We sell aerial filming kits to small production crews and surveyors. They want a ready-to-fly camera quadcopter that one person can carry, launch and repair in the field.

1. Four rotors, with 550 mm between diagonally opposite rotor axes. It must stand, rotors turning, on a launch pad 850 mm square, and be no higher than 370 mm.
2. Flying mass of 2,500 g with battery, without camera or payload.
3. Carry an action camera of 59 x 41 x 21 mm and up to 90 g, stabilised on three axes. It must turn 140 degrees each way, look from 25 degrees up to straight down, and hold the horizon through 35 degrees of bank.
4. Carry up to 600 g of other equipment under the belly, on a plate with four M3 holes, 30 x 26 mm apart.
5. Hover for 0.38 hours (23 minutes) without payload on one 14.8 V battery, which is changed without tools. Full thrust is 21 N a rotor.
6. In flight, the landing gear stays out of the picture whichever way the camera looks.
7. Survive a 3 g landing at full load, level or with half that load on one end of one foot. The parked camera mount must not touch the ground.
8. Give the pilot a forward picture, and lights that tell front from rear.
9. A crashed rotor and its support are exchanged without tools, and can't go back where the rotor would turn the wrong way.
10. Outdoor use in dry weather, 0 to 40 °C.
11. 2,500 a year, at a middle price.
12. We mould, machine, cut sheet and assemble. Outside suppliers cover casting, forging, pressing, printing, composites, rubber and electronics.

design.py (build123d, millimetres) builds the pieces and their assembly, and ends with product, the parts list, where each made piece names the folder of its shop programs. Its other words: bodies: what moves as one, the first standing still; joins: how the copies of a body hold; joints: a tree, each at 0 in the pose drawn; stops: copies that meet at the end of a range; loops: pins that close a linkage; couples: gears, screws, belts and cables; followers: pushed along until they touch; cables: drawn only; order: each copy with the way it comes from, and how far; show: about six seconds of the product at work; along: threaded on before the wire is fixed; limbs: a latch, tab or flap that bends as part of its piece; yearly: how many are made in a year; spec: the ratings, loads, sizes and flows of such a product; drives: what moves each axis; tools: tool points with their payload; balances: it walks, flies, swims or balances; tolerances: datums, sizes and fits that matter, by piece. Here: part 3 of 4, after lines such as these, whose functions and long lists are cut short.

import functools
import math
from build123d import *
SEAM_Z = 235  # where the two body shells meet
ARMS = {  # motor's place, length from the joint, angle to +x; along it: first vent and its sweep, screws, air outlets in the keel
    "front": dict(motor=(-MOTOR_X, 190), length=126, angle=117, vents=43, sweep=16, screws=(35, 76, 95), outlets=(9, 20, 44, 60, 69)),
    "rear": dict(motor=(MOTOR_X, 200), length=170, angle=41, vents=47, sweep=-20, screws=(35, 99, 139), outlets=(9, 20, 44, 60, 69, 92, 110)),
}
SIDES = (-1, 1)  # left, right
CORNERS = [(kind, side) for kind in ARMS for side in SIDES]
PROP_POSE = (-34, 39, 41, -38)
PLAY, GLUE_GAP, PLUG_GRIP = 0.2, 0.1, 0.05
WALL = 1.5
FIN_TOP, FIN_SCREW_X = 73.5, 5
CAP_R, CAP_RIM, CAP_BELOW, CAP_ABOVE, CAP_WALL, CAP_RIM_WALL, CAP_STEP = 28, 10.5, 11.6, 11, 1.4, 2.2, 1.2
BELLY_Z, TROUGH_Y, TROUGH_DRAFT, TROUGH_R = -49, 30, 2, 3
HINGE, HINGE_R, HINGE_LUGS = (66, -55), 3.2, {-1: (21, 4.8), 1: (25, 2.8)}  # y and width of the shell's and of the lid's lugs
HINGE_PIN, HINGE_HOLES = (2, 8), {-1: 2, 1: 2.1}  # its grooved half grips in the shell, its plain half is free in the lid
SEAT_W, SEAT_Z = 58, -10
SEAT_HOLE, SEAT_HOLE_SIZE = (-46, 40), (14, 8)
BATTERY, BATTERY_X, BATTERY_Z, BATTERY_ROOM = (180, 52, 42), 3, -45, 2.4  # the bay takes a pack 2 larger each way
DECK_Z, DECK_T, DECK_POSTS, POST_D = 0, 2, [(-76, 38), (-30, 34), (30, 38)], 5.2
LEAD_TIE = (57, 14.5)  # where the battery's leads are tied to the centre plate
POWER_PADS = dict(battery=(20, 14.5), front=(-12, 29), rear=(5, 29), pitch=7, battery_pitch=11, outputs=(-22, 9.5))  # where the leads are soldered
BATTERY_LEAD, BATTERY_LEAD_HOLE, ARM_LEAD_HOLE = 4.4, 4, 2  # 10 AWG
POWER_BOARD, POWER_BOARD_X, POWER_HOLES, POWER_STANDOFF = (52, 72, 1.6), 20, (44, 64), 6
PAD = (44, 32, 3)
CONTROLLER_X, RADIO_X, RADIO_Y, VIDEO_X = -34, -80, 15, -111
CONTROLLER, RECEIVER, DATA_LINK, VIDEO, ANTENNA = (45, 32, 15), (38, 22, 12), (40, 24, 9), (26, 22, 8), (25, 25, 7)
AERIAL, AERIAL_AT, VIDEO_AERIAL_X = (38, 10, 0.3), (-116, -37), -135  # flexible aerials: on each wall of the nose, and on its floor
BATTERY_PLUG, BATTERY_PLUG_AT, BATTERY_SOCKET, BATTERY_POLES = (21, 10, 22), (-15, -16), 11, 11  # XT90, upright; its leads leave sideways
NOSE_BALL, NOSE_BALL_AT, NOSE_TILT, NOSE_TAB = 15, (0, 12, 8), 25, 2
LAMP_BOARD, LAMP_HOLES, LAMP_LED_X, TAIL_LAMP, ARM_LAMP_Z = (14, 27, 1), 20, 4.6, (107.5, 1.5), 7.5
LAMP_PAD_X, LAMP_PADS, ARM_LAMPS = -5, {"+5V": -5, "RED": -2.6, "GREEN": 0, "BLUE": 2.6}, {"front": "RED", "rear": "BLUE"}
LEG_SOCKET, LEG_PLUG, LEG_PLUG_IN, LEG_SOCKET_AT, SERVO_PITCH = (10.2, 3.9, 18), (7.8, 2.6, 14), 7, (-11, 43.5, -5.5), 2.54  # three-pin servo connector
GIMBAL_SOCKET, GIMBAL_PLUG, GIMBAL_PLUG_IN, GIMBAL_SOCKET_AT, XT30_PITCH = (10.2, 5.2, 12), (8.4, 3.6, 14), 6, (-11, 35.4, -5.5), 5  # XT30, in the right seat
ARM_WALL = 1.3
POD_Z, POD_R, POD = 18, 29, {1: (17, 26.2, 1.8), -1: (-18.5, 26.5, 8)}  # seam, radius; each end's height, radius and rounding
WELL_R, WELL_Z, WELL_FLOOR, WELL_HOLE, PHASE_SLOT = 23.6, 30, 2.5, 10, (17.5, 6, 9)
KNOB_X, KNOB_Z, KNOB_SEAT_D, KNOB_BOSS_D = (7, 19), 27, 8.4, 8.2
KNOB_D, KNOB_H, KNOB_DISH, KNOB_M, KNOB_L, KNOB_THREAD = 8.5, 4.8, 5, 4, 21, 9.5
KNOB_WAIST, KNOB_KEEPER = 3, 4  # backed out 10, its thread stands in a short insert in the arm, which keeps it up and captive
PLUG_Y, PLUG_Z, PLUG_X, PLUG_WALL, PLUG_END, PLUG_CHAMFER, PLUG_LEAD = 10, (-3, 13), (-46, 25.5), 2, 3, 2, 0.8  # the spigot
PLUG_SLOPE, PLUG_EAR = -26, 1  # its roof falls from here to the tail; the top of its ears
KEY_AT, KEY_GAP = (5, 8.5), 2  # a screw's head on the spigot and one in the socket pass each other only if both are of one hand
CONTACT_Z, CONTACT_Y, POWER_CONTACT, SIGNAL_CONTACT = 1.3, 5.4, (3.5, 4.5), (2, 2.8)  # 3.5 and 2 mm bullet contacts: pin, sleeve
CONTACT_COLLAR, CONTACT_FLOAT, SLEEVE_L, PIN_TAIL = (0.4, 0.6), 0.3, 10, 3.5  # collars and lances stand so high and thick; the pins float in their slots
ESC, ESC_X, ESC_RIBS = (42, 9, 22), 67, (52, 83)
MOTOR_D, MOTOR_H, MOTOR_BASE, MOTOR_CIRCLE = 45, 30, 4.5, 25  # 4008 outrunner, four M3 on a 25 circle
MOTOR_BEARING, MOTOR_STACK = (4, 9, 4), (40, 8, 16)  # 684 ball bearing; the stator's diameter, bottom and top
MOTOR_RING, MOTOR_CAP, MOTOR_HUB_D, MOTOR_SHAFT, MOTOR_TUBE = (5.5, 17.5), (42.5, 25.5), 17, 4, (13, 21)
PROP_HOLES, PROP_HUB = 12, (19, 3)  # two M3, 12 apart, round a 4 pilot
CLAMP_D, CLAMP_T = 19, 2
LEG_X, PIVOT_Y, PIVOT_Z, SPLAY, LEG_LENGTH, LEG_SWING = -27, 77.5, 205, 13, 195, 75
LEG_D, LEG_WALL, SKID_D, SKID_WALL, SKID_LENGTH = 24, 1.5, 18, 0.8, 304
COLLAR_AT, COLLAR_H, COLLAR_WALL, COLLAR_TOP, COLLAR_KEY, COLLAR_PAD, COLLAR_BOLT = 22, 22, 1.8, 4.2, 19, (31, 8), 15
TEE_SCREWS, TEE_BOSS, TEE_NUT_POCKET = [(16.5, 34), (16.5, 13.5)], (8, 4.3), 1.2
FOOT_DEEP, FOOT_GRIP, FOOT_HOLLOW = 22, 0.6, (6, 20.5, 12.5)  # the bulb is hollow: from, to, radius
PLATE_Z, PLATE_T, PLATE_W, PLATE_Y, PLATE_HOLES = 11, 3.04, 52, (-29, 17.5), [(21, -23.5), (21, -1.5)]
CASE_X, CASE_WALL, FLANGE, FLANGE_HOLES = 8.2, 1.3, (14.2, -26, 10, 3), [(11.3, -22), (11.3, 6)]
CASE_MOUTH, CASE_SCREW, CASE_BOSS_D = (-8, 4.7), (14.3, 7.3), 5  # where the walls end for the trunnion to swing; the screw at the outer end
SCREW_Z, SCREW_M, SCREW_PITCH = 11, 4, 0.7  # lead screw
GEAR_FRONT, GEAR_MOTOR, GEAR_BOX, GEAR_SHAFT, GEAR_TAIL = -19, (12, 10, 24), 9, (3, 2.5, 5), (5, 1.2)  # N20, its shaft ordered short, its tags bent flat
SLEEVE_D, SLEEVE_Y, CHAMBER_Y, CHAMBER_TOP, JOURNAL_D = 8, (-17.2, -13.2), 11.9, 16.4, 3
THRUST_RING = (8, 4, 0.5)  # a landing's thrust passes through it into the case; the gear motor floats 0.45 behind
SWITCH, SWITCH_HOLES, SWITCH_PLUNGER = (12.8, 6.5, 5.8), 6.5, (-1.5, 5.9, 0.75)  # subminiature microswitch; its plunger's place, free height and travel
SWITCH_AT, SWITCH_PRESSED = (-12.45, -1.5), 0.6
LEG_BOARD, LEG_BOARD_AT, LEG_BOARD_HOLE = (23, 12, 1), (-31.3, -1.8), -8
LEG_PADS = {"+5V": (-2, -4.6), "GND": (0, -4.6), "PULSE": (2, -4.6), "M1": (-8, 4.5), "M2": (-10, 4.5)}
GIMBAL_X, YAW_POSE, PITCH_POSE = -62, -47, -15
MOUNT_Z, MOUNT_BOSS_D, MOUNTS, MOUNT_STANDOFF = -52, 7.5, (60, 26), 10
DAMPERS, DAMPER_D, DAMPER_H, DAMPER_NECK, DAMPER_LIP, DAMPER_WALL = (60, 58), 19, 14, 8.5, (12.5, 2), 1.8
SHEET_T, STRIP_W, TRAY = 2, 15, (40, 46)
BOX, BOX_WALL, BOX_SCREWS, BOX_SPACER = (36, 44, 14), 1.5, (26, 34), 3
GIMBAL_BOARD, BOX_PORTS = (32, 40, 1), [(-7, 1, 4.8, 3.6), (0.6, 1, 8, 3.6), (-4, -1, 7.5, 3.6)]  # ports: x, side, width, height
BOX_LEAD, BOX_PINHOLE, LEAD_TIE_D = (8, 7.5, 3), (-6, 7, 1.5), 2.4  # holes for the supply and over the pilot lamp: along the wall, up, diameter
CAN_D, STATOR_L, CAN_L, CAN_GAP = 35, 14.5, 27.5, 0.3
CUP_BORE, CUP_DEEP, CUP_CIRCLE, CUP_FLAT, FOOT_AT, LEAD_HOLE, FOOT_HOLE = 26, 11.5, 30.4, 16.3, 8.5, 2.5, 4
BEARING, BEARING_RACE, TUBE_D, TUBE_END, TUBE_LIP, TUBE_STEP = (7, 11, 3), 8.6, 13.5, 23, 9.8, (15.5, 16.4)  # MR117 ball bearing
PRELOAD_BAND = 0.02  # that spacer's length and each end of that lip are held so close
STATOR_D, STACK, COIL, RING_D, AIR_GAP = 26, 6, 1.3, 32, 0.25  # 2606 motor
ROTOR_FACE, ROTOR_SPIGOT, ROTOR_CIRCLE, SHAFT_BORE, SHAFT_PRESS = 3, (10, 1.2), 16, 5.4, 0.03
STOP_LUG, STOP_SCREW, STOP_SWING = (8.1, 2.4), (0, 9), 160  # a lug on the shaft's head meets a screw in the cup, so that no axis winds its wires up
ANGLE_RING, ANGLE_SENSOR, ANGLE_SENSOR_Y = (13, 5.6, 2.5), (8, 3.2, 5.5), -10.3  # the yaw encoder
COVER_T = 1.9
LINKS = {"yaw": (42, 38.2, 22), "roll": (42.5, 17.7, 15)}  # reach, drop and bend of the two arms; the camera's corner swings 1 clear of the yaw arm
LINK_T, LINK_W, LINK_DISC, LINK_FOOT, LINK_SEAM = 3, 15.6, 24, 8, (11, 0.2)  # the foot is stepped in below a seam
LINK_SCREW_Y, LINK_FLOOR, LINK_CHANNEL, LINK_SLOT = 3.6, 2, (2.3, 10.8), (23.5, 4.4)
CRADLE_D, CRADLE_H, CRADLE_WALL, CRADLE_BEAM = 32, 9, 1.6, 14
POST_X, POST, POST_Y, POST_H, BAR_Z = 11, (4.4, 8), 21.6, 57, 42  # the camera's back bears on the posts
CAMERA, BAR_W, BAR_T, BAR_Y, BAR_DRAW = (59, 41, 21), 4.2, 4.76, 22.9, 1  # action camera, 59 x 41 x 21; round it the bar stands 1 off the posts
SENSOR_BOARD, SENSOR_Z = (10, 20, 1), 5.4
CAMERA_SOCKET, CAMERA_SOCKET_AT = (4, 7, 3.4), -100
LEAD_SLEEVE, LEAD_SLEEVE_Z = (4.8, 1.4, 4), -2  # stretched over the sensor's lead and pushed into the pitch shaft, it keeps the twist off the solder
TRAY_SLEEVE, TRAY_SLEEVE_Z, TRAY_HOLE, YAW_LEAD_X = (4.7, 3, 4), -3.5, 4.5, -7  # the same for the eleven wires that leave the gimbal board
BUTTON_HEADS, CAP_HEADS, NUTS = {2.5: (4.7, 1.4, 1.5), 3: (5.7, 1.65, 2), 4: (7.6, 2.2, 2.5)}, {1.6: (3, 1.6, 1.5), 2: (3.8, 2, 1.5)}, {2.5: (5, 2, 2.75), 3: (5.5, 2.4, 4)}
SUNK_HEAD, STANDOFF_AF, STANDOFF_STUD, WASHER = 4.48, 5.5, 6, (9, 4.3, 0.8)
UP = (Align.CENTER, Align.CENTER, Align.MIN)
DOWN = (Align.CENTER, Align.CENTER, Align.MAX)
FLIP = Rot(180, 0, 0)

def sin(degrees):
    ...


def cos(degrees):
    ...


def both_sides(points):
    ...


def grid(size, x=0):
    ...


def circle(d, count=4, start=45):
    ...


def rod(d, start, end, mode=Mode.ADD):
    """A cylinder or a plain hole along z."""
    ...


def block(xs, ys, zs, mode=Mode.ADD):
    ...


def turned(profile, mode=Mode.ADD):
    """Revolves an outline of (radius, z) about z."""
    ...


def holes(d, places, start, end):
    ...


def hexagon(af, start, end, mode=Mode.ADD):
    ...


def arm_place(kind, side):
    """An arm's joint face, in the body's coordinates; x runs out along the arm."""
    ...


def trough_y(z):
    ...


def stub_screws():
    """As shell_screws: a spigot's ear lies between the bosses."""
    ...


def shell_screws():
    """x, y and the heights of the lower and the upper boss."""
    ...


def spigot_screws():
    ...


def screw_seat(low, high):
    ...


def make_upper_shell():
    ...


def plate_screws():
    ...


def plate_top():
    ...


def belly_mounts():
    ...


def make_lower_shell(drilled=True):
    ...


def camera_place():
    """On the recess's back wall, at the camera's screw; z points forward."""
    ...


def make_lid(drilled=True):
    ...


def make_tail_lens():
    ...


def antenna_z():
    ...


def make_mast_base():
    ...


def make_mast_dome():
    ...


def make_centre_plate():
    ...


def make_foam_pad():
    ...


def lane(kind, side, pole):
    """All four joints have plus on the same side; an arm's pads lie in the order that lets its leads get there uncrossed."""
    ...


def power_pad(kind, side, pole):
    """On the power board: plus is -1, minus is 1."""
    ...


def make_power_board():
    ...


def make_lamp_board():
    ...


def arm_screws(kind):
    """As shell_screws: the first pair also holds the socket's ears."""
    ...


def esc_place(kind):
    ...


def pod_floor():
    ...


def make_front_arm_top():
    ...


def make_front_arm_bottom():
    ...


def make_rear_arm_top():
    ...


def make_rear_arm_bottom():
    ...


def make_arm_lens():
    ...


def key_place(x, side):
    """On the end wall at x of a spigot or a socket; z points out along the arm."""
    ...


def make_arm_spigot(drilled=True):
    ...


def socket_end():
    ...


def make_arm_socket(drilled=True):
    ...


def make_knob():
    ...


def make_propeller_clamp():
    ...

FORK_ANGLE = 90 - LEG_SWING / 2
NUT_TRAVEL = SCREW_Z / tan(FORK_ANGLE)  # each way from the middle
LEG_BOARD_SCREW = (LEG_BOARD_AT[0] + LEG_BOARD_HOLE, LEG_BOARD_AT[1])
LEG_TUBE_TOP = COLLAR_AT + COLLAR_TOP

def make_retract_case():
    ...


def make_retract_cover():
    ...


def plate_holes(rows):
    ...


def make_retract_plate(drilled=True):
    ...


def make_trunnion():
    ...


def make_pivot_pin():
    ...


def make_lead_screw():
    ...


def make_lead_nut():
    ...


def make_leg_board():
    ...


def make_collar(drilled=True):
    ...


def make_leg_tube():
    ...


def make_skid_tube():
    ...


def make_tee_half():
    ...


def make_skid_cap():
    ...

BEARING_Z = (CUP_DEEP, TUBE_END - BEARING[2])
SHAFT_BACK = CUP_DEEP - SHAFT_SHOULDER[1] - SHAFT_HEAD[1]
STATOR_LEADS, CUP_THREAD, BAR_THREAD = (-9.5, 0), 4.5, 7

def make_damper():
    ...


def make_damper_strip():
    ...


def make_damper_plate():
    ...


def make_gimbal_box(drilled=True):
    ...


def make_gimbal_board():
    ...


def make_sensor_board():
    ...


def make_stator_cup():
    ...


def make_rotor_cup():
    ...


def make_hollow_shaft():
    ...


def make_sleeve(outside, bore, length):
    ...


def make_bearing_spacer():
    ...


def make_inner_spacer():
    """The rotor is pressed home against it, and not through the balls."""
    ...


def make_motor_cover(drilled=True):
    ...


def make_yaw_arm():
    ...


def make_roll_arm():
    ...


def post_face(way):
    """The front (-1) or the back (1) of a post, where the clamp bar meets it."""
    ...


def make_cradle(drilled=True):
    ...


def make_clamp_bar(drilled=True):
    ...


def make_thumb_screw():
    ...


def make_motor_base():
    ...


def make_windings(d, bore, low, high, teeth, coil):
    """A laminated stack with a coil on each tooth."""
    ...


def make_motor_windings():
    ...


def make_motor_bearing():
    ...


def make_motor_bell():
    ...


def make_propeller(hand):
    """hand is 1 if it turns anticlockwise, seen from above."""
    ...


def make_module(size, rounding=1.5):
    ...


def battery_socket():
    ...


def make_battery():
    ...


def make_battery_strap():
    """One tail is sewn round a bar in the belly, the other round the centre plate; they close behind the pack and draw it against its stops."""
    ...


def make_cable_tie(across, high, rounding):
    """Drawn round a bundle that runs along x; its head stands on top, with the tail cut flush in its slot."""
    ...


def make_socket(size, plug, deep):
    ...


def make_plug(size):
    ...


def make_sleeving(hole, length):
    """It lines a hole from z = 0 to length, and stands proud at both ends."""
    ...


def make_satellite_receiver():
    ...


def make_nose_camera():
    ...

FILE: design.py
def make_bullet_sleeve(size):
    """It is pushed into the spigot's nose up to its collar; two sprung lances then stand behind the wall."""
    (pin, d), (high, thick), behind = size, CONTACT_COLLAR, -PLUG_END - PLAY
    with BuildPart() as sleeve:
        with BuildSketch(Plane.XZ):
            Polygon((d / 2 - 0.1, behind - 3), (d / 2 + high, behind), (-d / 2 - high, behind), (0.1 - d / 2, behind - 3), align=None)
        extrude(amount=0.6, both=True)
        rod(d, thick - SLEEVE_L, 0)
        rod(d + 2 * high, 0, thick)
        rod(pin, thick - 7, thick, Mode.SUBTRACT)
    return sleeve.part


def make_bullet_pin(size):
    """Its waist lies in a slot of the socket's end wall, from z = 0, with a collar on each side."""
    (d, sleeve), (high, thick), behind = size, CONTACT_COLLAR, PLUG_END + PLAY / 2
    with BuildPart() as pin:
        rod(d, -KEY_GAP - 5.8, behind + PIN_TAIL)
        chamfer(pin.edges().group_by(Axis.Z)[0], 0.5)
        rod(sleeve + 2 * high, -PLAY - thick, -PLAY)
        rod(sleeve + 2 * high, behind, behind + thick)
    return pin.part


def make_gear_motor():
    width, thick, length = GEAR_MOTOR
    with BuildPart() as motor:
        rod(width, -length, -GEAR_BOX)
        Box(width, thick, length, align=DOWN, mode=Mode.INTERSECT)
        Box(width, thick, GEAR_BOX, align=DOWN)
        rod(GEAR_TAIL[0], -length - GEAR_TAIL[1], 0)
        rod(4, 0, 0.8)
        rod(GEAR_SHAFT[0] + 0.06, -4, 1, Mode.SUBTRACT)
    return motor.part


def make_gear_motor_shaft():
    d, flat, length = GEAR_SHAFT
    with BuildPart() as shaft:
        rod(d, -4, length)
        block((-d, d), (flat - d / 2, d), (1, length), Mode.SUBTRACT)
    return shaft.part


def make_limit_switch():
    with BuildPart() as switch:
        block((-SWITCH[0] / 2, SWITCH[0] / 2), (-1.5, SWITCH[1] - 1.5), (-SWITCH[2] / 2, SWITCH[2] / 2))
        chamfer(switch.edges().filter_by(Axis.Z), 0.4)
        holes(2, [(s * SWITCH_HOLES / 2, 0) for s in SIDES], -SWITCH[2], SWITCH[2])
        with Locations(Plane.XZ * Pos(SWITCH_PLUNGER[0], 0)):
            rod(1.7, -SWITCH[1], -2.8, Mode.SUBTRACT)
        with Locations((-5.08, -3.25), (0, -3.25), (5.08, -3.25)):
            Box(0.5, 3.5, 1.2)
    return switch.part


def make_limit_switch_plunger():
    with BuildPart() as plunger:
        with Locations(Plane.XZ * Pos(SWITCH_PLUNGER[0], 0)):
            rod(1.6, -SWITCH_PLUNGER[1], -3.8)
    return plunger.part


def make_gimbal_stator():
    return make_windings(STATOR_D, TUBE_D + 0.05, TUBE_STEP[1], TUBE_STEP[1] + STACK, 12, COIL)


def make_magnet_ring():
    return make_sleeve(RING_D - 0.05, STATOR_D + 2 * AIR_GAP, STACK + 1)


def make_camera_socket():
    with BuildPart() as socket:
        Box(*CAMERA_SOCKET, align=UP)
        with Locations((1, 0, CAMERA_SOCKET[2] / 2)):
            Box(*[size - 1.2 for size in CAMERA_SOCKET], mode=Mode.SUBTRACT)
    return socket.part


# ---------------------------------------------------------------- standard parts
def shank(d, length):
    return [(0, -length), (d * 0.38, -length), (d / 2, d * 0.12 - length), (d / 2, 0)]


@functools.cache
def make_tapping_screw(length):
    with BuildPart() as screw:
        turned([(0, -length), (0.2, -length), (1.1, 1.76 - length), (1.1, 0), (2.1, 0), (2.1, 1.06), (1.4, 1.83), (0, 1.83)])
        with Locations((0, 0, 1.83)):
            Box(2.2, 0.5, 1, align=DOWN, mode=Mode.SUBTRACT)
            Box(0.5, 2.2, 1, align=DOWN, mode=Mode.SUBTRACT)
    return screw.part


@functools.cache
def make_button_screw(d, length):
    head, high, key = BUTTON_HEADS[d]
    with BuildPart() as screw:
        turned([*shank(d, length), (head / 2, 0), (head / 2, high * 0.15), (head * 0.455, high * 0.4), (head * 0.34, high * 0.78), (key * 0.62, high), (0, high)])
        hexagon(key, high * 0.35, high, Mode.SUBTRACT)
    return screw.part


@functools.cache
def make_cap_screw(d, length):
    head, high, key = CAP_HEADS[d]
    with BuildPart() as screw:
        turned([*shank(d, length), (head / 2, 0), (head / 2, high * 0.9), (head * 0.45, high), (0, high)])
        hexagon(key, high * 0.45, high, Mode.SUBTRACT)
    return screw.part


@functools.cache
def make_sunk_screw(length):
    with BuildPart() as screw:
        turned([*shank(2, length)[:-1], (1, 1 - SUNK_HEAD / 2), (SUNK_HEAD / 2, 0), (0, 0)])
        hexagon(1.3, -0.85, 0, Mode.SUBTRACT)
    return screw.part


def make_set_screw():
    with BuildPart() as screw:
        turned([*shank(2, 3), (0, 0)])
        hexagon(0.9, -1.2, 0, Mode.SUBTRACT)
    return screw.part


@functools.cache
def make_lock_nut(d):
    af, high, whole = NUTS[d]
    with BuildPart() as nut:
        turned([(d / 2, 0), (af / 2, 0), (af * 0.6, af * 0.07), (af * 0.6, high - af * 0.07), (af / 2, high), (af * 0.47, high), (af * 0.47, whole - 0.4), (af * 0.4, whole), (d / 2, whole)])
        hexagon(af, 0, whole, Mode.INTERSECT)
    return nut.part


def make_nut(d):
    af, high, _ = NUTS[d]
    with BuildPart() as nut:
        turned([(d / 2, 0), (af / 2, 0), (af * 0.6, af * 0.07), (af * 0.6, high - af * 0.07), (af / 2, high), (d / 2, high)])
        hexagon(af, 0, high, Mode.INTERSECT)
    return nut.part


@functools.cache
def make_insert(d, length):
    with BuildPart() as insert:
        rod(d + 1, -length, 0)
        rod(d, -length, 0, Mode.SUBTRACT)
    return insert.part


def make_dowel(d, length):
    with BuildPart() as dowel:
        rod(d, 0, length)
        chamfer(dowel.edges().filter_by(GeomType.CIRCLE), d / 10)
    return dowel.part


def make_standoff(length):
    with BuildPart() as standoff:
        hexagon(STANDOFF_AF, 0, length)
        turned([*shank(3, STANDOFF_STUD), (0, 0)])
        rod(3, length - standoff_thread(length), length, Mode.SUBTRACT)
    return standoff.part


def standoff_thread(length):
    return min(6, length - 1.5)


def make_bearing_inner():
    return make_sleeve(BEARING_RACE, BEARING[0], BEARING[2])


def make_bearing_outer():
    return make_sleeve(BEARING[1], BEARING_RACE + 0.1, BEARING[2])


# ---------------------------------------------------------------- where things stand
def at(place, points, z=0):
    return [place * Pos(x, y, z) for x, y, *_ in points]


def each(places, *inner):
    return [place * within for place in places for within in inner]


def along(direction):
    """Turns a piece's z toward a direction."""
    return Plane((0, 0, 0), z_dir=direction).location


def next_joint(arm, kind):
    reach, drop, _ = LINKS[kind]
    return arm * Plane((reach + FOOT_AT, 0, drop + CUP_FLAT), x_dir=(0, 0, -1), z_dir=(-1, 0, 0)).location


def seats(screws):
    return [Pos(x, y, screw_seat(low, high)) * FLIP for x, y, low, high in screws]


KINDS = [kind for kind, _ in CORNERS]
HANDS = (-1, 1, 1, -1)  # 1 turns anticlockwise, seen from above
BODY = Pos(0, 0, SEAM_Z)
DECK_TOP = BODY * Pos(0, 0, DECK_Z + DECK_T)
POWER = DECK_TOP * Pos(POWER_BOARD_X, 0, POWER_STANDOFF)
MAST = BODY * Pos(0, 0, FIN_TOP + CAP_RIM)
NOSE = BODY * camera_place()
ROOTS = [BODY * arm_place(*corner) for corner in CORNERS]
PODS = [root * Pos(ARMS[kind]["length"], 0) for root, kind in zip(ROOTS, KINDS)]
MOTORS = each(PODS, Pos(0, 0, WELL_Z))
BELLS = [Pos(motor.position) * Rot(0, 0, angle) for motor, angle in zip(MOTORS, PROP_POSE)]
PROPELLERS = each(BELLS, Pos(0, 0, MOTOR_H))
LEG_SOCKETS = at(BODY, both_sides([LEG_SOCKET_AT[:2]]), LEG_SOCKET_AT[2])
LEG_PLUGS = each(LEG_SOCKETS, Pos(0, 0, LEG_PLUG_IN - LEG_SOCKET[2]))
SUPPLY_SOCKET = BODY * Pos(*GIMBAL_SOCKET_AT)
SUPPLY_PLUG = SUPPLY_SOCKET * Pos(0, 0, GIMBAL_PLUG_IN - GIMBAL_SOCKET[2])
WALL_AERIALS = [BODY * Pos(AERIAL_AT[0], s * trough_y(AERIAL_AT[1]), AERIAL_AT[1]) * Rot(s * (90 - TROUGH_DRAFT), 0, 0) * Pos(0, 0, WALL) for s in SIDES]
FLOOR_AERIAL = BODY * Pos(VIDEO_AERIAL_X, 0, BELLY_Z + WALL) * Rot(0, 0, 90)
LAMPS = [*each(PODS, Pos(-LAMP_LED_X, 0, ARM_LAMP_Z + LAMP_BOARD[2]) * FLIP), BODY * Pos(TAIL_LAMP[0], 0, TAIL_LAMP[1] - LAMP_BOARD[2])]
POWER_WAYS, SIGNAL_WAYS = ([Pos(0, y, CONTACT_Z) * along((1, 0, 0)) for y in ys] for ys in ((-CONTACT_Y, CONTACT_Y), (0,)))
RETRACTS = [Pos(LEG_X, side * PIVOT_Y, PIVOT_Z) * Rot(0, 0, 90 - 90 * side) for side in SIDES]
CASES = each(RETRACTS, Plane.YZ.location)
GEARS = each(RETRACTS, Plane((0, GEAR_FRONT, SCREW_Z), x_dir=(-1, 0, 0), z_dir=(0, 1, 0)).location)
LEAD_SCREWS = each(GEARS, Pos(0, 0, SLEEVE_Y[0] - GEAR_FRONT))
SWITCHES = each(CASES, Pos(*SWITCH_AT) * Rot(0, 0, -90))
LEGS = each(RETRACTS, Rot(SPLAY, 0, 0))
COLLARS = each(LEGS, Pos(0, 0, -COLLAR_AT))
SKIDS = each(LEGS, Pos(0, 0, -LEG_LENGTH))
TEES = each(SKIDS, Plane.XZ.location, Rot(0, 0, 180) * Plane.XZ.location)
MOUNT = BODY * Pos(GIMBAL_X, 0, MOUNT_Z - MOUNT_STANDOFF)  # the damper strips' upper face
TRAY_TOP = MOUNT * Pos(0, 0, -SHEET_T - DAMPER_H)
YAW = TRAY_TOP * Pos(0, 0, -SHEET_T) * FLIP
YAW_ARM = YAW * Rot(0, 0, -YAW_POSE) * Pos(0, 0, CAN_L)
ROLL = next_joint(YAW_ARM, "yaw")
ROLL_ARM = ROLL * Rot(0, 0, 180) * Pos(0, 0, CAN_L)
PITCH = next_joint(ROLL_ARM, "roll")
CRADLE = PITCH * Rot(0, 0, PITCH_POSE) * Pos(0, 0, CAN_L)
SENSOR = CRADLE * Pos(0, 0, SENSOR_Z + SENSOR_BOARD[2]) * FLIP
CUPS = [YAW, ROLL, PITCH]

ROTORS = each([YAW_ARM * Rot(0, 0, 45), ROLL_ARM * Rot(0, 0, 45), CRADLE], Pos(0, 0, -CAN_L))
SHAFTS = [cup * Rot(0, 0, pose - 90) for cup, pose in zip(CUPS, (-YAW_POSE, 90, PITCH_POSE))]  # with the camera level and ahead, each lug points away from its stop
BUNDLE = BODY * Pos(-53, 37, -48) * Rot(0, 0, 90) * Rot(0, 90, 0)  # on the gimbal's command leads; x runs down them


def copies(piece, places):
    return [place * piece for place in places]


if __name__ == "__main__":
    short_screw, long_screw = make_tapping_screw(6.5), make_tapping_screw(9.5)
    assembly = Compound(children=[
        BODY * make_lower_shell(),  # Lower shell-1
        BODY * make_upper_shell(),  # Upper shell-1
        *copies(short_screw, each([BODY], *seats(shell_screws()))),  # Shell screw
        *copies(make_tapping_screw(13), each([BODY], *seats(stub_screws()))),  # Stub screw
        *copies(make_insert(3, 5), each(at(BODY, plate_screws(), plate_top()) + at(BODY, belly_mounts(), MOUNT_Z), FLIP)),  # Shell insert
        BODY * make_lid(),  # Lid-1
        *copies(make_dowel(*HINGE_PIN), [BODY * Pos(HINGE[0], s * (HINGE_LUGS[-1][0] - HINGE_LUGS[-1][1] / 2), HINGE[1]) * along((0, s, 0)) for s in SIDES]),  # Lid pin
        BODY * make_tail_lens(),  # Tail lens-1
        MAST * make_mast_base(),  # Mast base-1
        MAST * make_mast_dome(),  # Mast dome-1
        *copies(short_screw, [BODY * Pos(s * FIN_SCREW_X, 0, FIN_TOP - WALL) * FLIP for s in SIDES]),  # Mast screw
        MAST * Pos(0, 0, antenna_z()) * make_satellite_receiver(),  # Satellite receiver-1
        BODY * Pos(0, 0, DECK_Z) * make_centre_plate(),  # Centre plate-1
        *copies(short_screw, at(DECK_TOP, both_sides(DECK_POSTS))),  # Centre plate screw
        *copies(make_standoff(POWER_STANDOFF), at(POWER, grid(POWER_HOLES), -POWER_STANDOFF)),  # Board standoff
        *copies(make_nut(3), each(at(BODY, grid(POWER_HOLES, POWER_BOARD_X), DECK_Z), FLIP)),  # Standoff nut
        POWER * make_power_board(),  # Power board-1
        *copies(make_button_screw(3, 5), at(POWER, grid(POWER_HOLES), POWER_BOARD[2])),  # Power board screw
        DECK_TOP * Pos(CONTROLLER_X, 0) * make_foam_pad(),  # Foam pad-1
        DECK_TOP * Pos(CONTROLLER_X, 0, PAD[2]) * make_module(CONTROLLER),  # Flight controller-1
        DECK_TOP * Pos(RADIO_X, -RADIO_Y) * make_module(RECEIVER),  # Radio receiver-1
        DECK_TOP * Pos(RADIO_X, RADIO_Y) * make_module(DATA_LINK),  # Data link-1
        BODY * Pos(VIDEO_X, 0, BELLY_Z + WALL) * make_module(VIDEO),  # Video transmitter-1
        WALL_AERIALS[0] * make_module(AERIAL),  # Control aerial-1
        WALL_AERIALS[1] * make_module(AERIAL),  # Data aerial-1
        FLOOR_AERIAL * make_module(AERIAL),  # Video aerial-1
        NOSE * make_nose_camera(),  # Nose camera-1
        NOSE * Pos(0, 0, NOSE_TAB) * short_screw,  # Nose camera screw-1
        BODY * Pos(BATTERY_X, 0, BATTERY_Z) * make_battery(),  # Battery-1
        BODY * Pos(BATTERY_X, 0, BATTERY_Z) * battery_socket() * make_module(BATTERY_PLUG),  # Battery plug-1
        BODY * make_battery_strap(),  # Battery strap-1
        BODY * Pos(*LEAD_TIE, DECK_Z + (DECK_T + BATTERY_LEAD) / 2) * make_cable_tie(2 * BATTERY_LEAD, DECK_T + BATTERY_LEAD, 0.2),  # Battery lead tie-1
        *copies(make_socket(LEG_SOCKET, LEG_PLUG, LEG_PLUG_IN), LEG_SOCKETS),  # Leg socket
        *copies(make_plug(LEG_PLUG), LEG_PLUGS),  # Leg plug
        SUPPLY_SOCKET * make_socket(GIMBAL_SOCKET, GIMBAL_PLUG, GIMBAL_PLUG_IN),  # Gimbal socket-1
        SUPPLY_PLUG * make_plug(GIMBAL_PLUG),  # Gimbal plug-1
        BUNDLE * make_cable_tie(LEAD_TIE_D, LEAD_TIE_D, LEAD_TIE_D / 2 - 0.1),  # Gimbal lead tie-1
        *copies(make_lamp_board(), LAMPS),  # Lamp board
        *copies(short_screw, each(LAMPS, *[Pos(0, s * LAMP_HOLES / 2) * FLIP for s in SIDES])),  # Lamp screw
        *copies(make_arm_spigot(), ROOTS),  # Arm spigot
        *copies(long_screw, at(BODY, spigot_screws(), PLUG_EAR)),  # Spigot screw
        *copies(make_tapping_screw(4.5), [root * key for root, hand in zip(ROOTS, HANDS) for key in (key_place(PLUG_X[1], hand), key_place(PLUG_X[1] + KEY_GAP, -hand) * FLIP)]),  # Key screw
        *copies(make_insert(KNOB_M, 8), each(ROOTS, *[Pos(x, 0, PLUG_Z[1]) for x in KNOB_X])),  # Spigot insert
        *copies(make_bullet_sleeve(POWER_CONTACT), each(each(ROOTS, Pos(PLUG_X[1], 0)), *POWER_WAYS)),  # Power sleeve
        *copies(make_bullet_sleeve(SIGNAL_CONTACT), each(each(ROOTS, Pos(PLUG_X[1], 0)), *SIGNAL_WAYS)),  # Signal sleeve
        *copies(make_arm_socket(), ROOTS),  # Arm socket
        *copies(make_bullet_pin(POWER_CONTACT), each(each(ROOTS, Pos(PLUG_X[1] + KEY_GAP, 0)), *POWER_WAYS)),  # Power pin
        *copies(make_bullet_pin(SIGNAL_CONTACT), each(each(ROOTS, Pos(PLUG_X[1] + KEY_GAP, 0)), *SIGNAL_WAYS)),  # Signal pin
        *copies(make_front_arm_bottom(), ROOTS[:2]),  # Front arm bottom
        *copies(make_front_arm_top(), ROOTS[:2]),  # Front arm top
        *copies(make_rear_arm_bottom(), ROOTS[2:]),  # Rear arm bottom
        *copies(make_rear_arm_top(), ROOTS[2:]),  # Rear arm top
        *copies(long_screw, [root * seat for root, kind in zip(ROOTS, KINDS) for seat in seats(arm_screws(kind)[:2])]),  # Socket screw
        *copies(short_screw, [root * seat for root, kind in zip(ROOTS, KINDS) for seat in seats(arm_screws(kind)[2:])]),  # Arm screw
        *copies(make_arm_lens(), each(PODS, Pos(0, 0, pod_floor() + ARM_WALL))),  # Arm lens
        *copies(make_module(ESC), [root * esc_place(kind) * Pos(0, 0, -ESC[2] / 2) for root, kind in zip(ROOTS, KINDS)]),  # Speed controller
        *copies(make_insert(KNOB_M, KNOB_KEEPER), each(ROOTS, *[Pos(x, 0, KNOB_Z) for x in KNOB_X])),  # Knob insert
        *copies(make_knob(), each(ROOTS, *[Pos(x, 0, KNOB_Z) for x in KNOB_X])),  # Knob
        *copies(make_motor_base(), MOTORS),  # Motor base
        *copies(make_motor_windings(), MOTORS),  # Motor windings
        *copies(make_motor_bearing(), each(MOTORS, Pos(), Pos(0, 0, MOTOR_TUBE[1] - MOTOR_BEARING[2]))),  # Motor bearing
        *copies(make_motor_bell(), BELLS),  # Motor bell
        *copies(make_button_screw(3, 6), each(MOTORS, *[Pos(x, y, -WELL_FLOOR) * FLIP for x, y in circle(MOTOR_CIRCLE)])),  # Motor screw
        *copies(make_propeller(-1), [place for place, hand in zip(PROPELLERS, HANDS) if hand < 0]),  # Clockwise propeller
        *copies(make_propeller(1), [place for place, hand in zip(PROPELLERS, HANDS) if hand > 0]),  # Anticlockwise propeller
        *copies(make_propeller_clamp(), each(PROPELLERS, Pos(0, 0, PROP_HUB[1]))),  # Propeller clamp
        *copies(make_button_screw(3, 10), each(PROPELLERS, *[Pos(x, y, PROP_HUB[1] + CLAMP_T) for x, y in circle(PROP_HOLES, 2, 0)])),  # Propeller screw
        *copies(make_retract_plate(), each(RETRACTS, Pos(0, 0, PLATE_Z))),  # Retract plate
        *copies(make_button_screw(3, 8), each(RETRACTS, *[Pos(x, y, PLATE_Z) * FLIP for x, y in plate_holes(PLATE_HOLES)])),  # Plate screw
        *copies(make_retract_case(), CASES),  # Retract case
        *copies(make_retract_cover(), CASES),  # Retract cover
        *copies(make_tapping_screw(16), each(CASES, *[Pos(x, y, -CASE_X) * FLIP for x, y in (LEG_BOARD_SCREW, CASE_SCREW)])),  # Case screw
        *copies(make_button_screw(2.5, 6), each(RETRACTS, *[Pos(x, y, PLATE_Z + PLATE_T + FLANGE[3]) for x, y in plate_holes(FLANGE_HOLES)])),  # Flange screw
        *copies(make_gear_motor(), GEARS),  # Gear motor
        *copies(make_gear_motor_shaft(), GEARS),  # Gear motor shaft
        *copies(make_sleeve(*THRUST_RING), each(LEAD_SCREWS, Pos(0, 0, -THRUST_RING[2]))),  # Thrust ring
        *copies(make_lead_screw(), LEAD_SCREWS),  # Lead screw
        *copies(make_set_screw(), each(LEAD_SCREWS, Pos(0, GEAR_SHAFT[1] - GEAR_SHAFT[0] / 2 + 3, (SLEEVE_Y[1] - SLEEVE_Y[0]) / 2) * along((0, 1, 0)))),  # Set screw
        *copies(make_lead_nut(), each(CASES, Pos(NUT_TRAVEL, SCREW_Z))),  # Lead nut
        *copies(make_limit_switch(), SWITCHES),  # Limit switch
        *copies(make_limit_switch_plunger(), each(SWITCHES, Pos(0, -SWITCH_PRESSED))),  # Limit switch plunger
        *copies(make_leg_board(), each(CASES, Pos(*LEG_BOARD_AT, -LEG_BOARD[2] / 2))),  # Leg board
        *copies(make_trunnion(), each(CASES, Rot(0, 0, SPLAY))),  # Trunnion
        *copies(make_pivot_pin(), each(CASES, Pos(0, 0, CASE_X) * FLIP)),  # Pivot pin
        *copies(make_sleeve(*WASHER), each(CASES, Pos(0, 0, -CASE_X) * FLIP)),  # Pivot washer
        *copies(make_button_screw(4, 6), each(CASES, Pos(0, 0, -CASE_X - WASHER[2]) * FLIP)),  # Pivot screw
        *copies(make_collar(), COLLARS),  # Collar
        *copies(make_button_screw(3, 35), each(COLLARS, Pos(COLLAR_PAD[0] / 2, 0, -COLLAR_BOLT) * along((1, 0, 0)))),  # Collar bolt
        *copies(make_lock_nut(3), each(COLLARS, Pos(-COLLAR_PAD[0] / 2, 0, -COLLAR_BOLT) * along((-1, 0, 0)))),  # Collar nut
        *copies(make_leg_tube(), each(LEGS, Pos(0, 0, -LEG_TUBE_TOP))),  # Leg tube
        *copies(make_tee_half(), TEES),  # T joint half
        *copies(make_button_screw(2.5, 12), each(TEES[1::2], *[Pos(x, y, TEE_BOSS[1]) for x, y in plate_holes(TEE_SCREWS)])),  # T joint screw
        *copies(make_lock_nut(2.5), each(TEES[::2], *[Pos(x, y, TEE_BOSS[1]) * Rot(0, 0, 30) for x, y in plate_holes(TEE_SCREWS)])),  # T joint nut
        *copies(make_skid_tube(), each(SKIDS, Rot(0, 90, 0))),  # Skid tube
        *copies(make_skid_cap(), each(SKIDS, *[Pos(s * (SKID_LENGTH / 2 - FOOT_DEEP), 0) * along((s, 0, 0)) for s in SIDES])),  # Skid cap
        *copies(make_standoff(MOUNT_STANDOFF), each(at(MOUNT, grid(MOUNTS), MOUNT_STANDOFF), FLIP)),  # Gimbal standoff
        *copies(make_damper_strip(), [MOUNT * Pos(s * DAMPERS[0] / 2, 0, -SHEET_T) for s in SIDES]),  # Damper strip
        *copies(make_button_screw(3, 6), each(at(MOUNT, grid(MOUNTS), -SHEET_T), FLIP)),  # Strip screw
        *copies(make_damper(), at(TRAY_TOP, grid(DAMPERS), DAMPER_H / 2)),  # Damper
        TRAY_TOP * Pos(0, 0, -SHEET_T) * make_damper_plate(),  # Damper plate-1
        TRAY_TOP * Pos(0, 0, TRAY_SLEEVE_Z) * make_sleeve(*TRAY_SLEEVE),  # Tray sleeve-1
        *copies(make_sleeve(5, 2.7, BOX_SPACER), at(TRAY_TOP, grid(BOX_SCREWS))),  # Board spacer
        TRAY_TOP * Pos(0, 0, BOX_SPACER) * make_gimbal_board(),  # Gimbal board-1
        TRAY_TOP * make_gimbal_box(),  # Gimbal box-1
        *copies(make_tapping_screw(13), each(at(TRAY_TOP, grid(BOX_SCREWS), -SHEET_T), FLIP)),  # Box screw
        *copies(make_cap_screw(2, 5), at(TRAY_TOP, circle(CUP_CIRCLE))),  # Cup screw
        *copies(make_stator_cup(), CUPS),  # Stator cup
        *copies(make_gimbal_stator(), CUPS),  # Gimbal stator
        *copies(make_bearing_outer(), each(CUPS, *[Pos(0, 0, z) for z in BEARING_Z])),  # Bearing outer ring
        *copies(make_bearing_inner(), each(ROTORS, *[Pos(0, 0, z) for z in BEARING_Z])),  # Bearing inner ring
        *copies(make_hollow_shaft(), SHAFTS),  # Hollow shaft
        *copies(make_cap_screw(2, 3), each(CUPS, Pos(*STOP_SCREW, CUP_DEEP) * FLIP)),  # Stop screw
        SHAFTS[0] * Pos(0, 0, SHAFT_BACK - ANGLE_RING[2]) * make_sleeve(*ANGLE_RING),  # Yaw magnet-1
        YAW * Pos(0, ANGLE_SENSOR_Y, CUP_DEEP) * FLIP * make_module(ANGLE_SENSOR, 0.5),  # Yaw encoder-1
        *copies(make_sleeving(SHAFT_BORE, CAN_L + ROTOR_SPIGOT[1] - SHAFT_BACK), each(ROTORS, Pos(0, 0, SHAFT_BACK))),  # Shaft sleeving
        *copies(make_sleeving(LEAD_HOLE, STATOR_L - CUP_DEEP), each(CUPS, Pos(*STATOR_LEADS, CUP_DEEP))),  # Stator sleeving
        *copies(make_sleeving(FOOT_HOLE, CUP_FLAT + LINK_FLOOR - CUP_BORE / 2), each(CUPS[1:], Pos(CUP_BORE / 2, 0, FOOT_AT) * along((1, 0, 0)))),  # Foot sleeving
        CRADLE * Pos(0, 0, LEAD_SLEEVE_Z) * make_sleeve(*LEAD_SLEEVE),  # Lead sleeve-1
        *copies(make_inner_spacer(), each(ROTORS, Pos(0, 0, BEARING_Z[0] + BEARING[2]))),  # Inner spacer
        *copies(make_bearing_spacer(), each(ROTORS, Pos(0, 0, TUBE_END))),  # Bearing spacer
        *copies(make_rotor_cup(), ROTORS),  # Rotor cup
        *copies(make_magnet_ring(), each(ROTORS, Pos(0, 0, TUBE_END - STACK - 1))),  # Magnet ring
        *copies(make_motor_cover(), each(CUPS[1:], FLIP)),  # Motor cover
        *copies(make_sunk_screw(5), each(CUPS[1:], *[FLIP * Pos(x, y, COVER_T) for x, y in circle(CUP_CIRCLE)])),  # Cover screw
        YAW_ARM * make_yaw_arm(),  # Yaw arm-1
        ROLL_ARM * make_roll_arm(),  # Roll arm-1
        *copies(make_sunk_screw(6), each([YAW_ARM, ROLL_ARM], *[Pos(x, y, LINK_T) for x, y in circle(ROTOR_CIRCLE)])),  # Disc screw
        *copies(make_cap_screw(1.6, 5), each(CUPS[1:], *[Pos(CUP_FLAT + LINK_FLOOR, s * LINK_SCREW_Y, FOOT_AT) * along((1, 0, 0)) for s in SIDES])),  # Foot screw
        CRADLE * make_cradle(),  # Cradle-1
        *copies(make_sunk_screw(12), at(CRADLE, circle(ROTOR_CIRCLE, 2, 0), CRADLE_H)),  # Cradle screw
        SENSOR * make_sensor_board(),  # Sensor board-1
        CRADLE * Rot(0, 0, CAMERA_SOCKET_AT) * Pos((CRADLE_D - CAMERA_SOCKET[0]) / 2, 0) * make_camera_socket(),  # Camera socket-1
        CRADLE * Pos(0, 0, BAR_Z - BAR_T / 2) * make_clamp_bar(),  # Clamp bar-1
        *copies(make_thumb_screw(), [CRADLE * Pos(post_face(1), s * BAR_Y, BAR_Z) * along((1, 0, 0)) for s in SIDES]),  # Thumb screw
    ])


# ---------------------------------------------------------------- the product
ROTOR_NAMES = [f"{kind} {'left' if side < 0 else 'right'} rotor" for kind, side in CORNERS]
LEG_NAMES = ("left", "right")
GIMBAL_AXES = ("yaw", "roll", "pitch")
PROPELLER_COPIES = ("Clockwise propeller-1", "Anticlockwise propeller-1", "Anticlockwise propeller-2", "Clockwise propeller-2")
AERIAL_COPIES = ("Control aerial-1", "Data aerial-1", "Video aerial-1")
DARK, RED, BLACK, ANODISED = "#41414f plastic", "#ee4f62 plastic", "#232327 plastic", "#1c1c20 anodised aluminium"
ABOVE, BELOW = (0, 0, 1), (0, 0, -1)


def of(name, k=0, count=1):
    """The copies of a piece that belong to the k-th arm, leg or joint."""
    return [f"{name}-{k * count + n + 1}" for n in range(count)]


def one(name, k=0):
    return f"{name}-{k + 1}"


def point(place, *p):
    return [round(v, 3) for v in (place * Pos(*p)).position]


def way(place, *p):
    return [round(v, 5) for v in (place * Pos(*p)).position - place.position]


def made(name, material, finish, **more):
    return {name: {"folder": name.lower().replace(" ", "_"), "material": material, "finish": finish, **more}}


def bought(name, what, material, finish, grams, **more):
    return {name: {"bought": what, "material": material, "finish": finish, "grams": grams, **more}}


def standard(what, *names, finish="blackened steel"):
    return {name: {"bought": what, "finish": finish} for name in names}


def thread(d, start, end, male=False):
    return {"male": male, "d": d, "pitch": {2: 0.4, 3: 0.5, 4: 0.7}[d], "from": list(start), "to": list(end)}


def standoff(name, length):
    threads = [thread(3, (0, 0, 0), (0, 0, -STANDOFF_STUD), True), thread(3, (0, 0, length), (0, 0, length - standoff_thread(length)))]
    return bought(name, f"male-female hexagon standoff M3 x {length} + {STANDOFF_STUD}, 5.5 across flats, aluminium", "aluminium", "aluminium", round(length * 0.075, 1), threads=threads)


def put(names, direction=ABOVE, travel=30, **more):
    return {"put": [names] if isinstance(names, str) else names, "from": list(direction), "travel": travel, **more}


def group(name, steps, direction=ABOVE, travel=30):
    """Builds something aside, then brings it in."""
    return [{"group": name, "steps": steps}, put("@" + name, direction, travel)]


def arm_half(k, half):
    return f"{KINDS[k].capitalize()} arm {half}-{k % 2 + 1}"


def arm_steps(k):
    out = way(ROOTS[k], 1, 0, 0)
    motor = [one("Motor base", k), one("Motor windings", k), *of("Motor bearing", k, 2), one("Motor bell", k)]
    socket = [{"put": of("Arm socket", k)}, put(of("Key screw", k, 2)[1], way(ROOTS[k] * key_place(0, 1), 0, 0, -1), 35), put([*of("Power pin", k, 2), one("Signal pin", k)], BELOW, 10)]
    top = [{"put": [arm_half(k, "top")]}, put(of("Knob insert", k, 2), travel=10), put(motor), put(of("Motor screw", k, 4), BELOW)]
    steps = [{"put": [arm_half(k, "bottom")]}, put(of("Arm lens", k)), put(of("Lamp board", k)), put(of("Lamp screw", k, 2)),
             put(of("Speed controller", k), way(ROOTS[k] * esc_place(KINDS[k]), 0, 0, 1)), *group(f"socket {k + 1}", socket), *group(f"arm top {k + 1}", top, travel=50),
             put([*of("Socket screw", k, 2), *of("Arm screw", k, 6)], BELOW)]
    return [*group(f"arm {k + 1}", steps, out, 35), put(of("Knob", k, 2))]


def body_steps():
    spigots = [step for k in range(4) for step in group(f"spigot {k + 1}", [
        {"put": of("Arm spigot", k)}, put(of("Spigot insert", k, 2), travel=10), put([*of("Power sleeve", k, 2), one("Signal sleeve", k)], way(ROOTS[k], 1, 0, 0), 12),
        put(of("Key screw", k, 2)[0], way(ROOTS[k] * key_place(0, 1), 0, 0, 1), 10)])]
    deck = [{"put": ["Centre plate-1"]}, put(of("Board standoff", count=4)), put(of("Standoff nut", count=4), BELOW), put("Power board-1"), put(of("Power board screw", count=4)),
            {"put": ["Battery lead tie-1"], "in_place": "tied"}, put("Foam pad-1"), put(["Flight controller-1", "Radio receiver-1", "Data link-1"])]
    mast = [{"put": ["Mast base-1"]}, put("Satellite receiver-1"), put("Mast dome-1")]
    canopy = [{"put": ["Upper shell-1"]}, *group("mast", mast), put(of("Mast screw", count=2), BELOW, 80), put("Lamp board-5", BELOW), put(of("Lamp screw", 4, 2), BELOW), put("Tail lens-1")]
    forward = way(NOSE, 0, 0, 1)
    return [{"put": ["Lower shell-1"]}, put(of("Shell insert", count=16), BELOW, 10), put([*of("Leg socket", count=2), "Gimbal socket-1"]), put("Nose camera-1", forward), put("Nose camera screw-1", forward),
            put(["Video transmitter-1", *AERIAL_COPIES], travel=60), *spigots, put(of("Spigot screw", count=8)), *group("deck", deck), put(of("Centre plate screw", count=6)),
            *group("canopy", canopy, travel=40), put([*of("Shell screw", count=10), *of("Stub screw", count=16)], BELOW, 60)]


def leg_steps(k):
    case, leg, tee = CASES[k], LEGS[k], TEES[2 * k + 1]
    lid, out, down, outer = way(case, 0, 0, -1), way(case, 1, 0, 0), way(leg, 0, 0, -1), way(tee, 0, 0, 1)
    back, inner = way(case, 0, 0, 1), way(tee, 0, 0, -1)
    drive = [{"put": [one("Gear motor", k), one("Gear motor shaft", k)]}, put(of("Thrust ring", k), out, 10), put(of("Lead screw", k), out, 10), put(of("Set screw", k), travel=8),
             put(of("Lead nut", k), out, 12), put(of("Trunnion", k), way(case, -cos(FORK_ANGLE), -sin(FORK_ANGLE), 0), 15)]
    skid = [{"put": [of("T joint half", k, 2)[0]]}, put(of("Skid tube", k), outer), put(of("Leg tube", k), outer), put(of("T joint half", k, 2)[1], outer),
            put(of("T joint screw", k, 4), outer), put(of("T joint nut", k, 4), inner), put(of("Skid cap", k, 2)[0], lid), put(of("Skid cap", k, 2)[1], back)]
    steps = [{"put": of("Retract case", k)}, *group(f"drive {k + 1}", drive, lid, 20), put([one("Limit switch", k), one("Limit switch plunger", k)], lid, 15), put(of("Leg board", k), lid, 15),
             put(of("Retract cover", k), lid, 15), put(of("Case screw", k, 2), lid, 20), put(of("Pivot pin", k), back, 20), put(of("Pivot washer", k), lid, 10), put(of("Pivot screw", k), lid, 10),
             put(of("Retract plate", k), out, 50), put(of("Flange screw", k, 4)), put(of("Collar", k), down, 25), *group(f"skid {k + 1}", skid, down, 25),
             put(of("Collar bolt", k), back, 40), put(of("Collar nut", k), lid, 10)]
    return [*group(f"leg {k + 1}", steps, BELOW, 40), put(of("Plate screw", k, 4), BELOW, 20), put(of("Leg plug", k), BELOW, 10)]


def joint_steps(k):
    """A gimbal motor, from its stator cup."""
    front, back = way(CUPS[k], 0, 0, 1), way(CUPS[k], 0, 0, -1)
    rings = list(zip(of("Bearing outer ring", k, 2), of("Bearing inner ring", k, 2)))
    rotor = [{"put": of("Rotor cup", k)}, put(of("Magnet ring", k), back, 12)]
    last = put(of("Foot sleeving", k - 1), way(CUPS[k], 1, 0, 0), 10) if k else put(["Yaw magnet-1", "Yaw encoder-1"], back, 15)
    return [{"put": of("Stator cup", k)}, put(of("Stator sleeving", k), front, 12), put(list(rings[0]), back, 20), put(of("Inner spacer", k), front, 12), put(list(rings[1]), front, 10),
            put(of("Gimbal stator", k), front, 12), put(of("Hollow shaft", k), back, 32), put(of("Bearing spacer", k), front, 10), *group(f"{GIMBAL_AXES[k]} rotor", rotor, front, 16),
            put(of("Stop screw", k), back, 15), put(of("Shaft sleeving", k), front, 22), last]


def gimbal_steps():
    ahead, behind, rear = way(ROLL_ARM, 0, 0, 1), way(ROLL_ARM, 0, 0, -1), way(CRADLE, 1, 0, 0)
    cradle = [{"put": ["Cradle-1"]}, put(["Sensor board-1", "Camera socket-1"], BELOW, 12), put("Clamp bar-1", way(CRADLE, -1, 0, 0)), put(of("Thumb screw", count=2), rear)]
    pitch = [*joint_steps(2), put("Lead sleeve-1", travel=6), put("Roll arm-1", behind, 20), put(of("Foot screw", 1, 2), behind, 20)]
    roll = [*joint_steps(1), put("Yaw arm-1", travel=10), put(of("Foot screw", 0, 2))]
    steps = [*joint_steps(0), put("Damper plate-1", travel=10), put(of("Cup screw", count=4)), put("Tray sleeve-1", travel=8), put(of("Board spacer", count=4)), put("Gimbal board-1"), put("Gimbal box-1"),
             put(of("Box screw", count=4), BELOW, 20), put(of("Damper", count=4), travel=10), put(of("Damper strip", count=2), travel=10),
             *group("roll motor", roll, BELOW, 10), put(of("Disc screw", 0, 4), BELOW, 10), *group("pitch motor", pitch, ahead, 20), put(of("Disc screw", 1, 4), ahead, 60),
             *group("cradle", cradle, travel=10), put(of("Cradle screw", count=2), travel=20)]
    for k, cup in enumerate(CUPS[1:]):  # the cups stay open until the leads are through
        steps += [put(of("Motor cover", k), way(cup, 0, 0, -1), 10), put(of("Cover screw", k, 4), way(cup, 0, 0, -1), 10)]
    screws = [{"put": of("Strip screw", k, 2), "path": [[0, 0, -8], [side * 150, 0, 0]]} for k, side in enumerate(SIDES)]
    return [put(of("Gimbal standoff", count=4), BELOW, 10), *group("gimbal", steps, BELOW, 10), *screws, put("Gimbal plug-1", BELOW, 10), {"put": ["Gimbal lead tie-1"], "in_place": "tied"}]


def last_steps():
    return [put("Battery-1", (1, 0, 0), 200), {"put": ["Battery strap-1"], "in_place": "threaded"}, put("Battery plug-1", (1, 0, 0)), put("Lid-1", (sin(30), 0, -cos(30)), 40),
            put("Lid pin-1", (0, 1, 0), 10), put("Lid pin-2", (0, -1, 0), 10), put(list(PROPELLER_COPIES)), put(of("Propeller clamp", count=4)), put(of("Propeller screw", count=8))]


def rotor_copies(k):
    return [one("Rotor cup", k), one("Magnet ring", k), one("Hollow shaft", k), one("Shaft sleeving", k), one("Bearing spacer", k), one("Inner spacer", k), *of("Bearing inner ring", k, 2)]


def stator_copies(k):
    return [one("Stator cup", k), one("Gimbal stator", k), one("Stator sleeving", k), one("Stop screw", k), *of("Bearing outer ring", k, 2),
            one("Foot sleeving", k - 1), one("Motor cover", k - 1), *of("Cover screw", k - 1, 4), *of("Foot screw", k - 1, 2)]


def leg_bodies(k, name):
    leg = [one(piece, k) for piece in ("Trunnion", "Collar", "Collar bolt", "Collar nut", "Leg tube", "Skid tube")]
    leg += [*of("T joint half", k, 2), *of("T joint screw", k, 4), *of("T joint nut", k, 4), *of("Skid cap", k, 2)]
    return {f"{name} leg": leg, f"{name} nut": of("Lead nut", k), f"{name} plunger": of("Limit switch plunger", k),
            f"{name} lead screw": [one(piece, k) for piece in ("Lead screw", "Set screw", "Gear motor shaft")]}


def joint(name, kind, on, moves, place, axis=ABOVE, **more):
    return {"name": name, "type": kind, "on": on, "moves": moves, "at": point(place, 0, 0, 0), "axis": way(place, *axis), **more}


def leg_joints(k, name):
    nut, plunger = CASES[k] * Pos(NUT_TRAVEL, SCREW_Z), SWITCHES[k] * Pos(SWITCH_PLUNGER[0], SWITCH_PLUNGER[1] - SWITCH_PRESSED)
    return [joint(f"{name} leg", "hinge", "frame", f"{name} leg", CASES[k], range=[0, LEG_SWING], lifted=True),
            joint(f"{name} nut", "slide", "frame", f"{name} nut", nut, (-1, 0, 0), range=[0, round(2 * NUT_TRAVEL, 2)]),
            joint(f"{name} lead screw", "hinge", "frame", f"{name} lead screw", LEAD_SCREWS[k]),
            joint(f"{name} plunger", "slide", "frame", f"{name} plunger", plunger, (0, -1, 0), range=[-SWITCH_PRESSED, round(SWITCH_PLUNGER[2] - SWITCH_PRESSED, 2)])]

def joins():
    found = [["Tail lens-1", "Upper shell-1", "glue"], ["Mast dome-1", "Mast base-1", "glue"], ["Satellite receiver-1", "Mast base-1", "glue"], ["Foam pad-1", "Centre plate-1", "glue"],
             ["Flight controller-1", "Foam pad-1", "glue"], ["Radio receiver-1", "Centre plate-1", "glue"], ["Data link-1", "Centre plate-1", "glue"],
             ["Battery plug-1", "Battery-1", "press"], ["Battery lead tie-1", "Centre plate-1", "tie"], ["Gimbal plug-1", "Gimbal socket-1", "press"],
             ["Sensor board-1", "Cradle-1", "glue"], ["Camera socket-1", "Cradle-1", "glue"], ["Yaw magnet-1", "Hollow shaft-1", "glue"], ["Yaw encoder-1", "Stator cup-1", "glue"],
             ["Lead sleeve-1", "Shaft sleeving-3", "press"], ["Tray sleeve-1", "Damper plate-1", "press"]]
    found += [[part, "Lower shell-1", "glue"] for part in ("Video transmitter-1", "Gimbal socket-1", *AERIAL_COPIES)]
    found += [[part, "Lower shell-1", "press"] for part in (*of("Shell insert", count=16), *of("Lid pin", count=2))]
    found += [["Battery strap-1", bar, "sew"] for bar in ("Lower shell-1", "Centre plate-1")]
    for k in range(4):
        found += [[insert, one("Arm spigot", k), "press"] for insert in of("Spigot insert", k, 2)]
        found += [[insert, arm_half(k, "top"), "press"] for insert in of("Knob insert", k, 2)]
        found += [[part, one("Arm spigot", k), "snap"] for part in (*of("Power sleeve", k, 2), one("Signal sleeve", k))]
        found += [[one(part, k), arm_half(k, "bottom"), "glue"] for part in ("Arm lens", "Speed controller")]
        found += [[one("Damper", k), plate, "snap"] for plate in ("Damper plate-1", one("Damper strip", k // 2))]
    for k in range(2):
        found += [[cap, one("Skid tube", k), "press"] for cap in of("Skid cap", k, 2)]
        found += [[one("Pivot pin", k), one(half, k), "press"] for half in ("Retract case", "Retract cover")]
        found += [[one("Leg socket", k), "Lower shell-1", "glue"], [one("Leg plug", k), one("Leg socket", k), "press"], [one("Foot sleeving", k), one("Stator cup", k + 1), "press"]]
    for k in range(3):
        found += [[ring, one("Stator cup", k), "press"] for ring in (*of("Bearing outer ring", k, 2), one("Stator sleeving", k))]
        found += [[part, one("Hollow shaft", k), "press"] for part in (*of("Bearing inner ring", k, 2), one("Rotor cup", k), one("Shaft sleeving", k))]
        found += [[one("Gimbal stator", k), one("Stator cup", k), "glue"], [one("Magnet ring", k), one("Rotor cup", k), "glue"]]
    return found


def preload_faces(outside, bore, *heights):
    """The ring faces that set the preload of a gimbal motor's bearings."""
    return {"features": [{"at": [(outside + bore) / 4, 0, z], "place": PRELOAD_BAND} for z in heights]}


def run(place, *points, body="frame"):
    return [(body, Vector(*point(place, *p))) for p in points]


def cable(d, colour, *runs):
    """A lead through the points of several runs; at each point it heads from the one before to the one after."""
    stops = [stop for part in runs for stop in part]
    headings = [(stops[k][1] - stops[max(k - 1, 0)][1]).normalized() if k == len(stops) - 1 else (stops[k + 1][1] - stops[k][1]).normalized() for k in range(len(stops))]
    smooth = [(a + b).normalized() for a, b in zip([headings[0], *headings], headings)]
    return {"d": d, "finish": f"{colour} rubber", "through": [[body, [round(v, 2) for v in p], [round(v, 3) for v in heading]] for (body, p), heading in zip(stops, smooth)]}


def output_pad(n):
    """From the left: video, left leg, avionics, right leg, gimbal."""
    return POWER_PADS["outputs"][0], n * POWER_PADS["outputs"][1]


def from_board(x, y):
    return run(POWER, (x, y, POWER_BOARD[2]), (x - 1, y, POWER_BOARD[2] + 3.5))


def arm_cables(k):
    (kind, side), root, found = CORNERS[k], ROOTS[k], []
    esc, length, pins = root * esc_place(kind), ARMS[kind]["length"], socket_end() + PLAY / 2 + PIN_TAIL
    for pole, colour in ((-1, "red"), (1, "black"), (0, "white")):
        way_y, n, d = pole * CONTACT_Y, lane(kind, side, pole), 2.4 if pole else 1.2
        if pole:
            x, y = power_pad(kind, side, pole)
            start, x = run(POWER, (x, y, POWER_BOARD[2])), x + POWER_BOARD_X
            over = [(x - 4, y - side * n, 17), (x - 13, y - side * 2.5 * n, 21.5), (-30, y - side * 3 * n, 22), (-88, y - side * 3 * n, 19)] if kind == "front" else [(x, y + side * 4, 16), (x - 1, y + side * 13, 19)]
        else:
            start = run(BODY, (CONTROLLER_X - (15 if kind == "front" else -15), side * CONTROLLER[1] / 2, 16))
            over = [(-56, side * 24, 17), (-88, side * 29, 16)] if kind == "front" else [(-14, side * 25, 14), (4, side * 42, 14), (18, side * 48, 13)]
        found.append(cable(d, colour, start, run(BODY, *over), run(root, (PLUG_X[0] - 4, way_y, 12), (PLUG_X[0] + 12, way_y, 4), (-15, way_y, CONTACT_Z), (PLUG_X[1] + CONTACT_COLLAR[1] - SLEEVE_L, way_y, CONTACT_Z))))
        found.append(cable(d, colour, run(root, (pins, way_y, CONTACT_Z), (pins + 3, way_y * 0.92, CONTACT_Z + 0.2)), run(esc, (-ESC[0] / 2, way_y * 0.55, -3))))
        y = pole * 2.3
        found.append(cable(2, "black", run(esc, (ESC[0] / 2, y, 4)), run(root, (length - 29, y, POD_Z + 1), (length - 20.5, y, POD_Z + 3.5), (length - PHASE_SLOT[0], y, WELL_Z - 2), (length - PHASE_SLOT[0] + 0.5, y, WELL_Z + 5.4))))
    for y, pad_y, colour in ((1.2, LAMP_PADS["+5V"], "red"), (-1.2, LAMP_PADS[ARM_LAMPS[kind]], "black")):
        found.append(cable(1, colour, run(esc, (ESC[0] / 2, y, -3)), run(root, (length - 24, y, 12), (length - 20, y, 12)), run(LAMPS[k], (LAMP_PAD_X - 4, pad_y, -3.5), (LAMP_PAD_X, pad_y, 0))))
    return found


def down_the_seat(side, x):
    """Through the centre plate's window and the hole in a leg's seat."""
    return run(BODY, (x + 2, side * 31, 7), (x, side * 35, -1), (x, side * (SEAT_HOLE[1] - 1), SEAT_Z + 2), (x, side * SEAT_HOLE[1], SEAT_Z - 5))


def into_box(port, shift=0):
    x, side, _, high = BOX_PORTS[port]
    z = BOX_SPACER + GIMBAL_BOARD[2] + high / 2
    return run(TRAY_TOP, (x + shift, side * (BOX[1] / 2 + 5), z + 0.5), (x + shift, side * (BOX[1] / 2 - 3), z))


def onto_leg_board(k, net, face, aside):
    """Down on to a pad, from one face of the board."""
    (x, y), z = LEG_PADS[net], face * LEG_BOARD[2] / 2
    return run(CASES[k] * Pos(*LEG_BOARD_AT), (x + aside[0], y + aside[1], z + face * 0.7), (x, y, z))
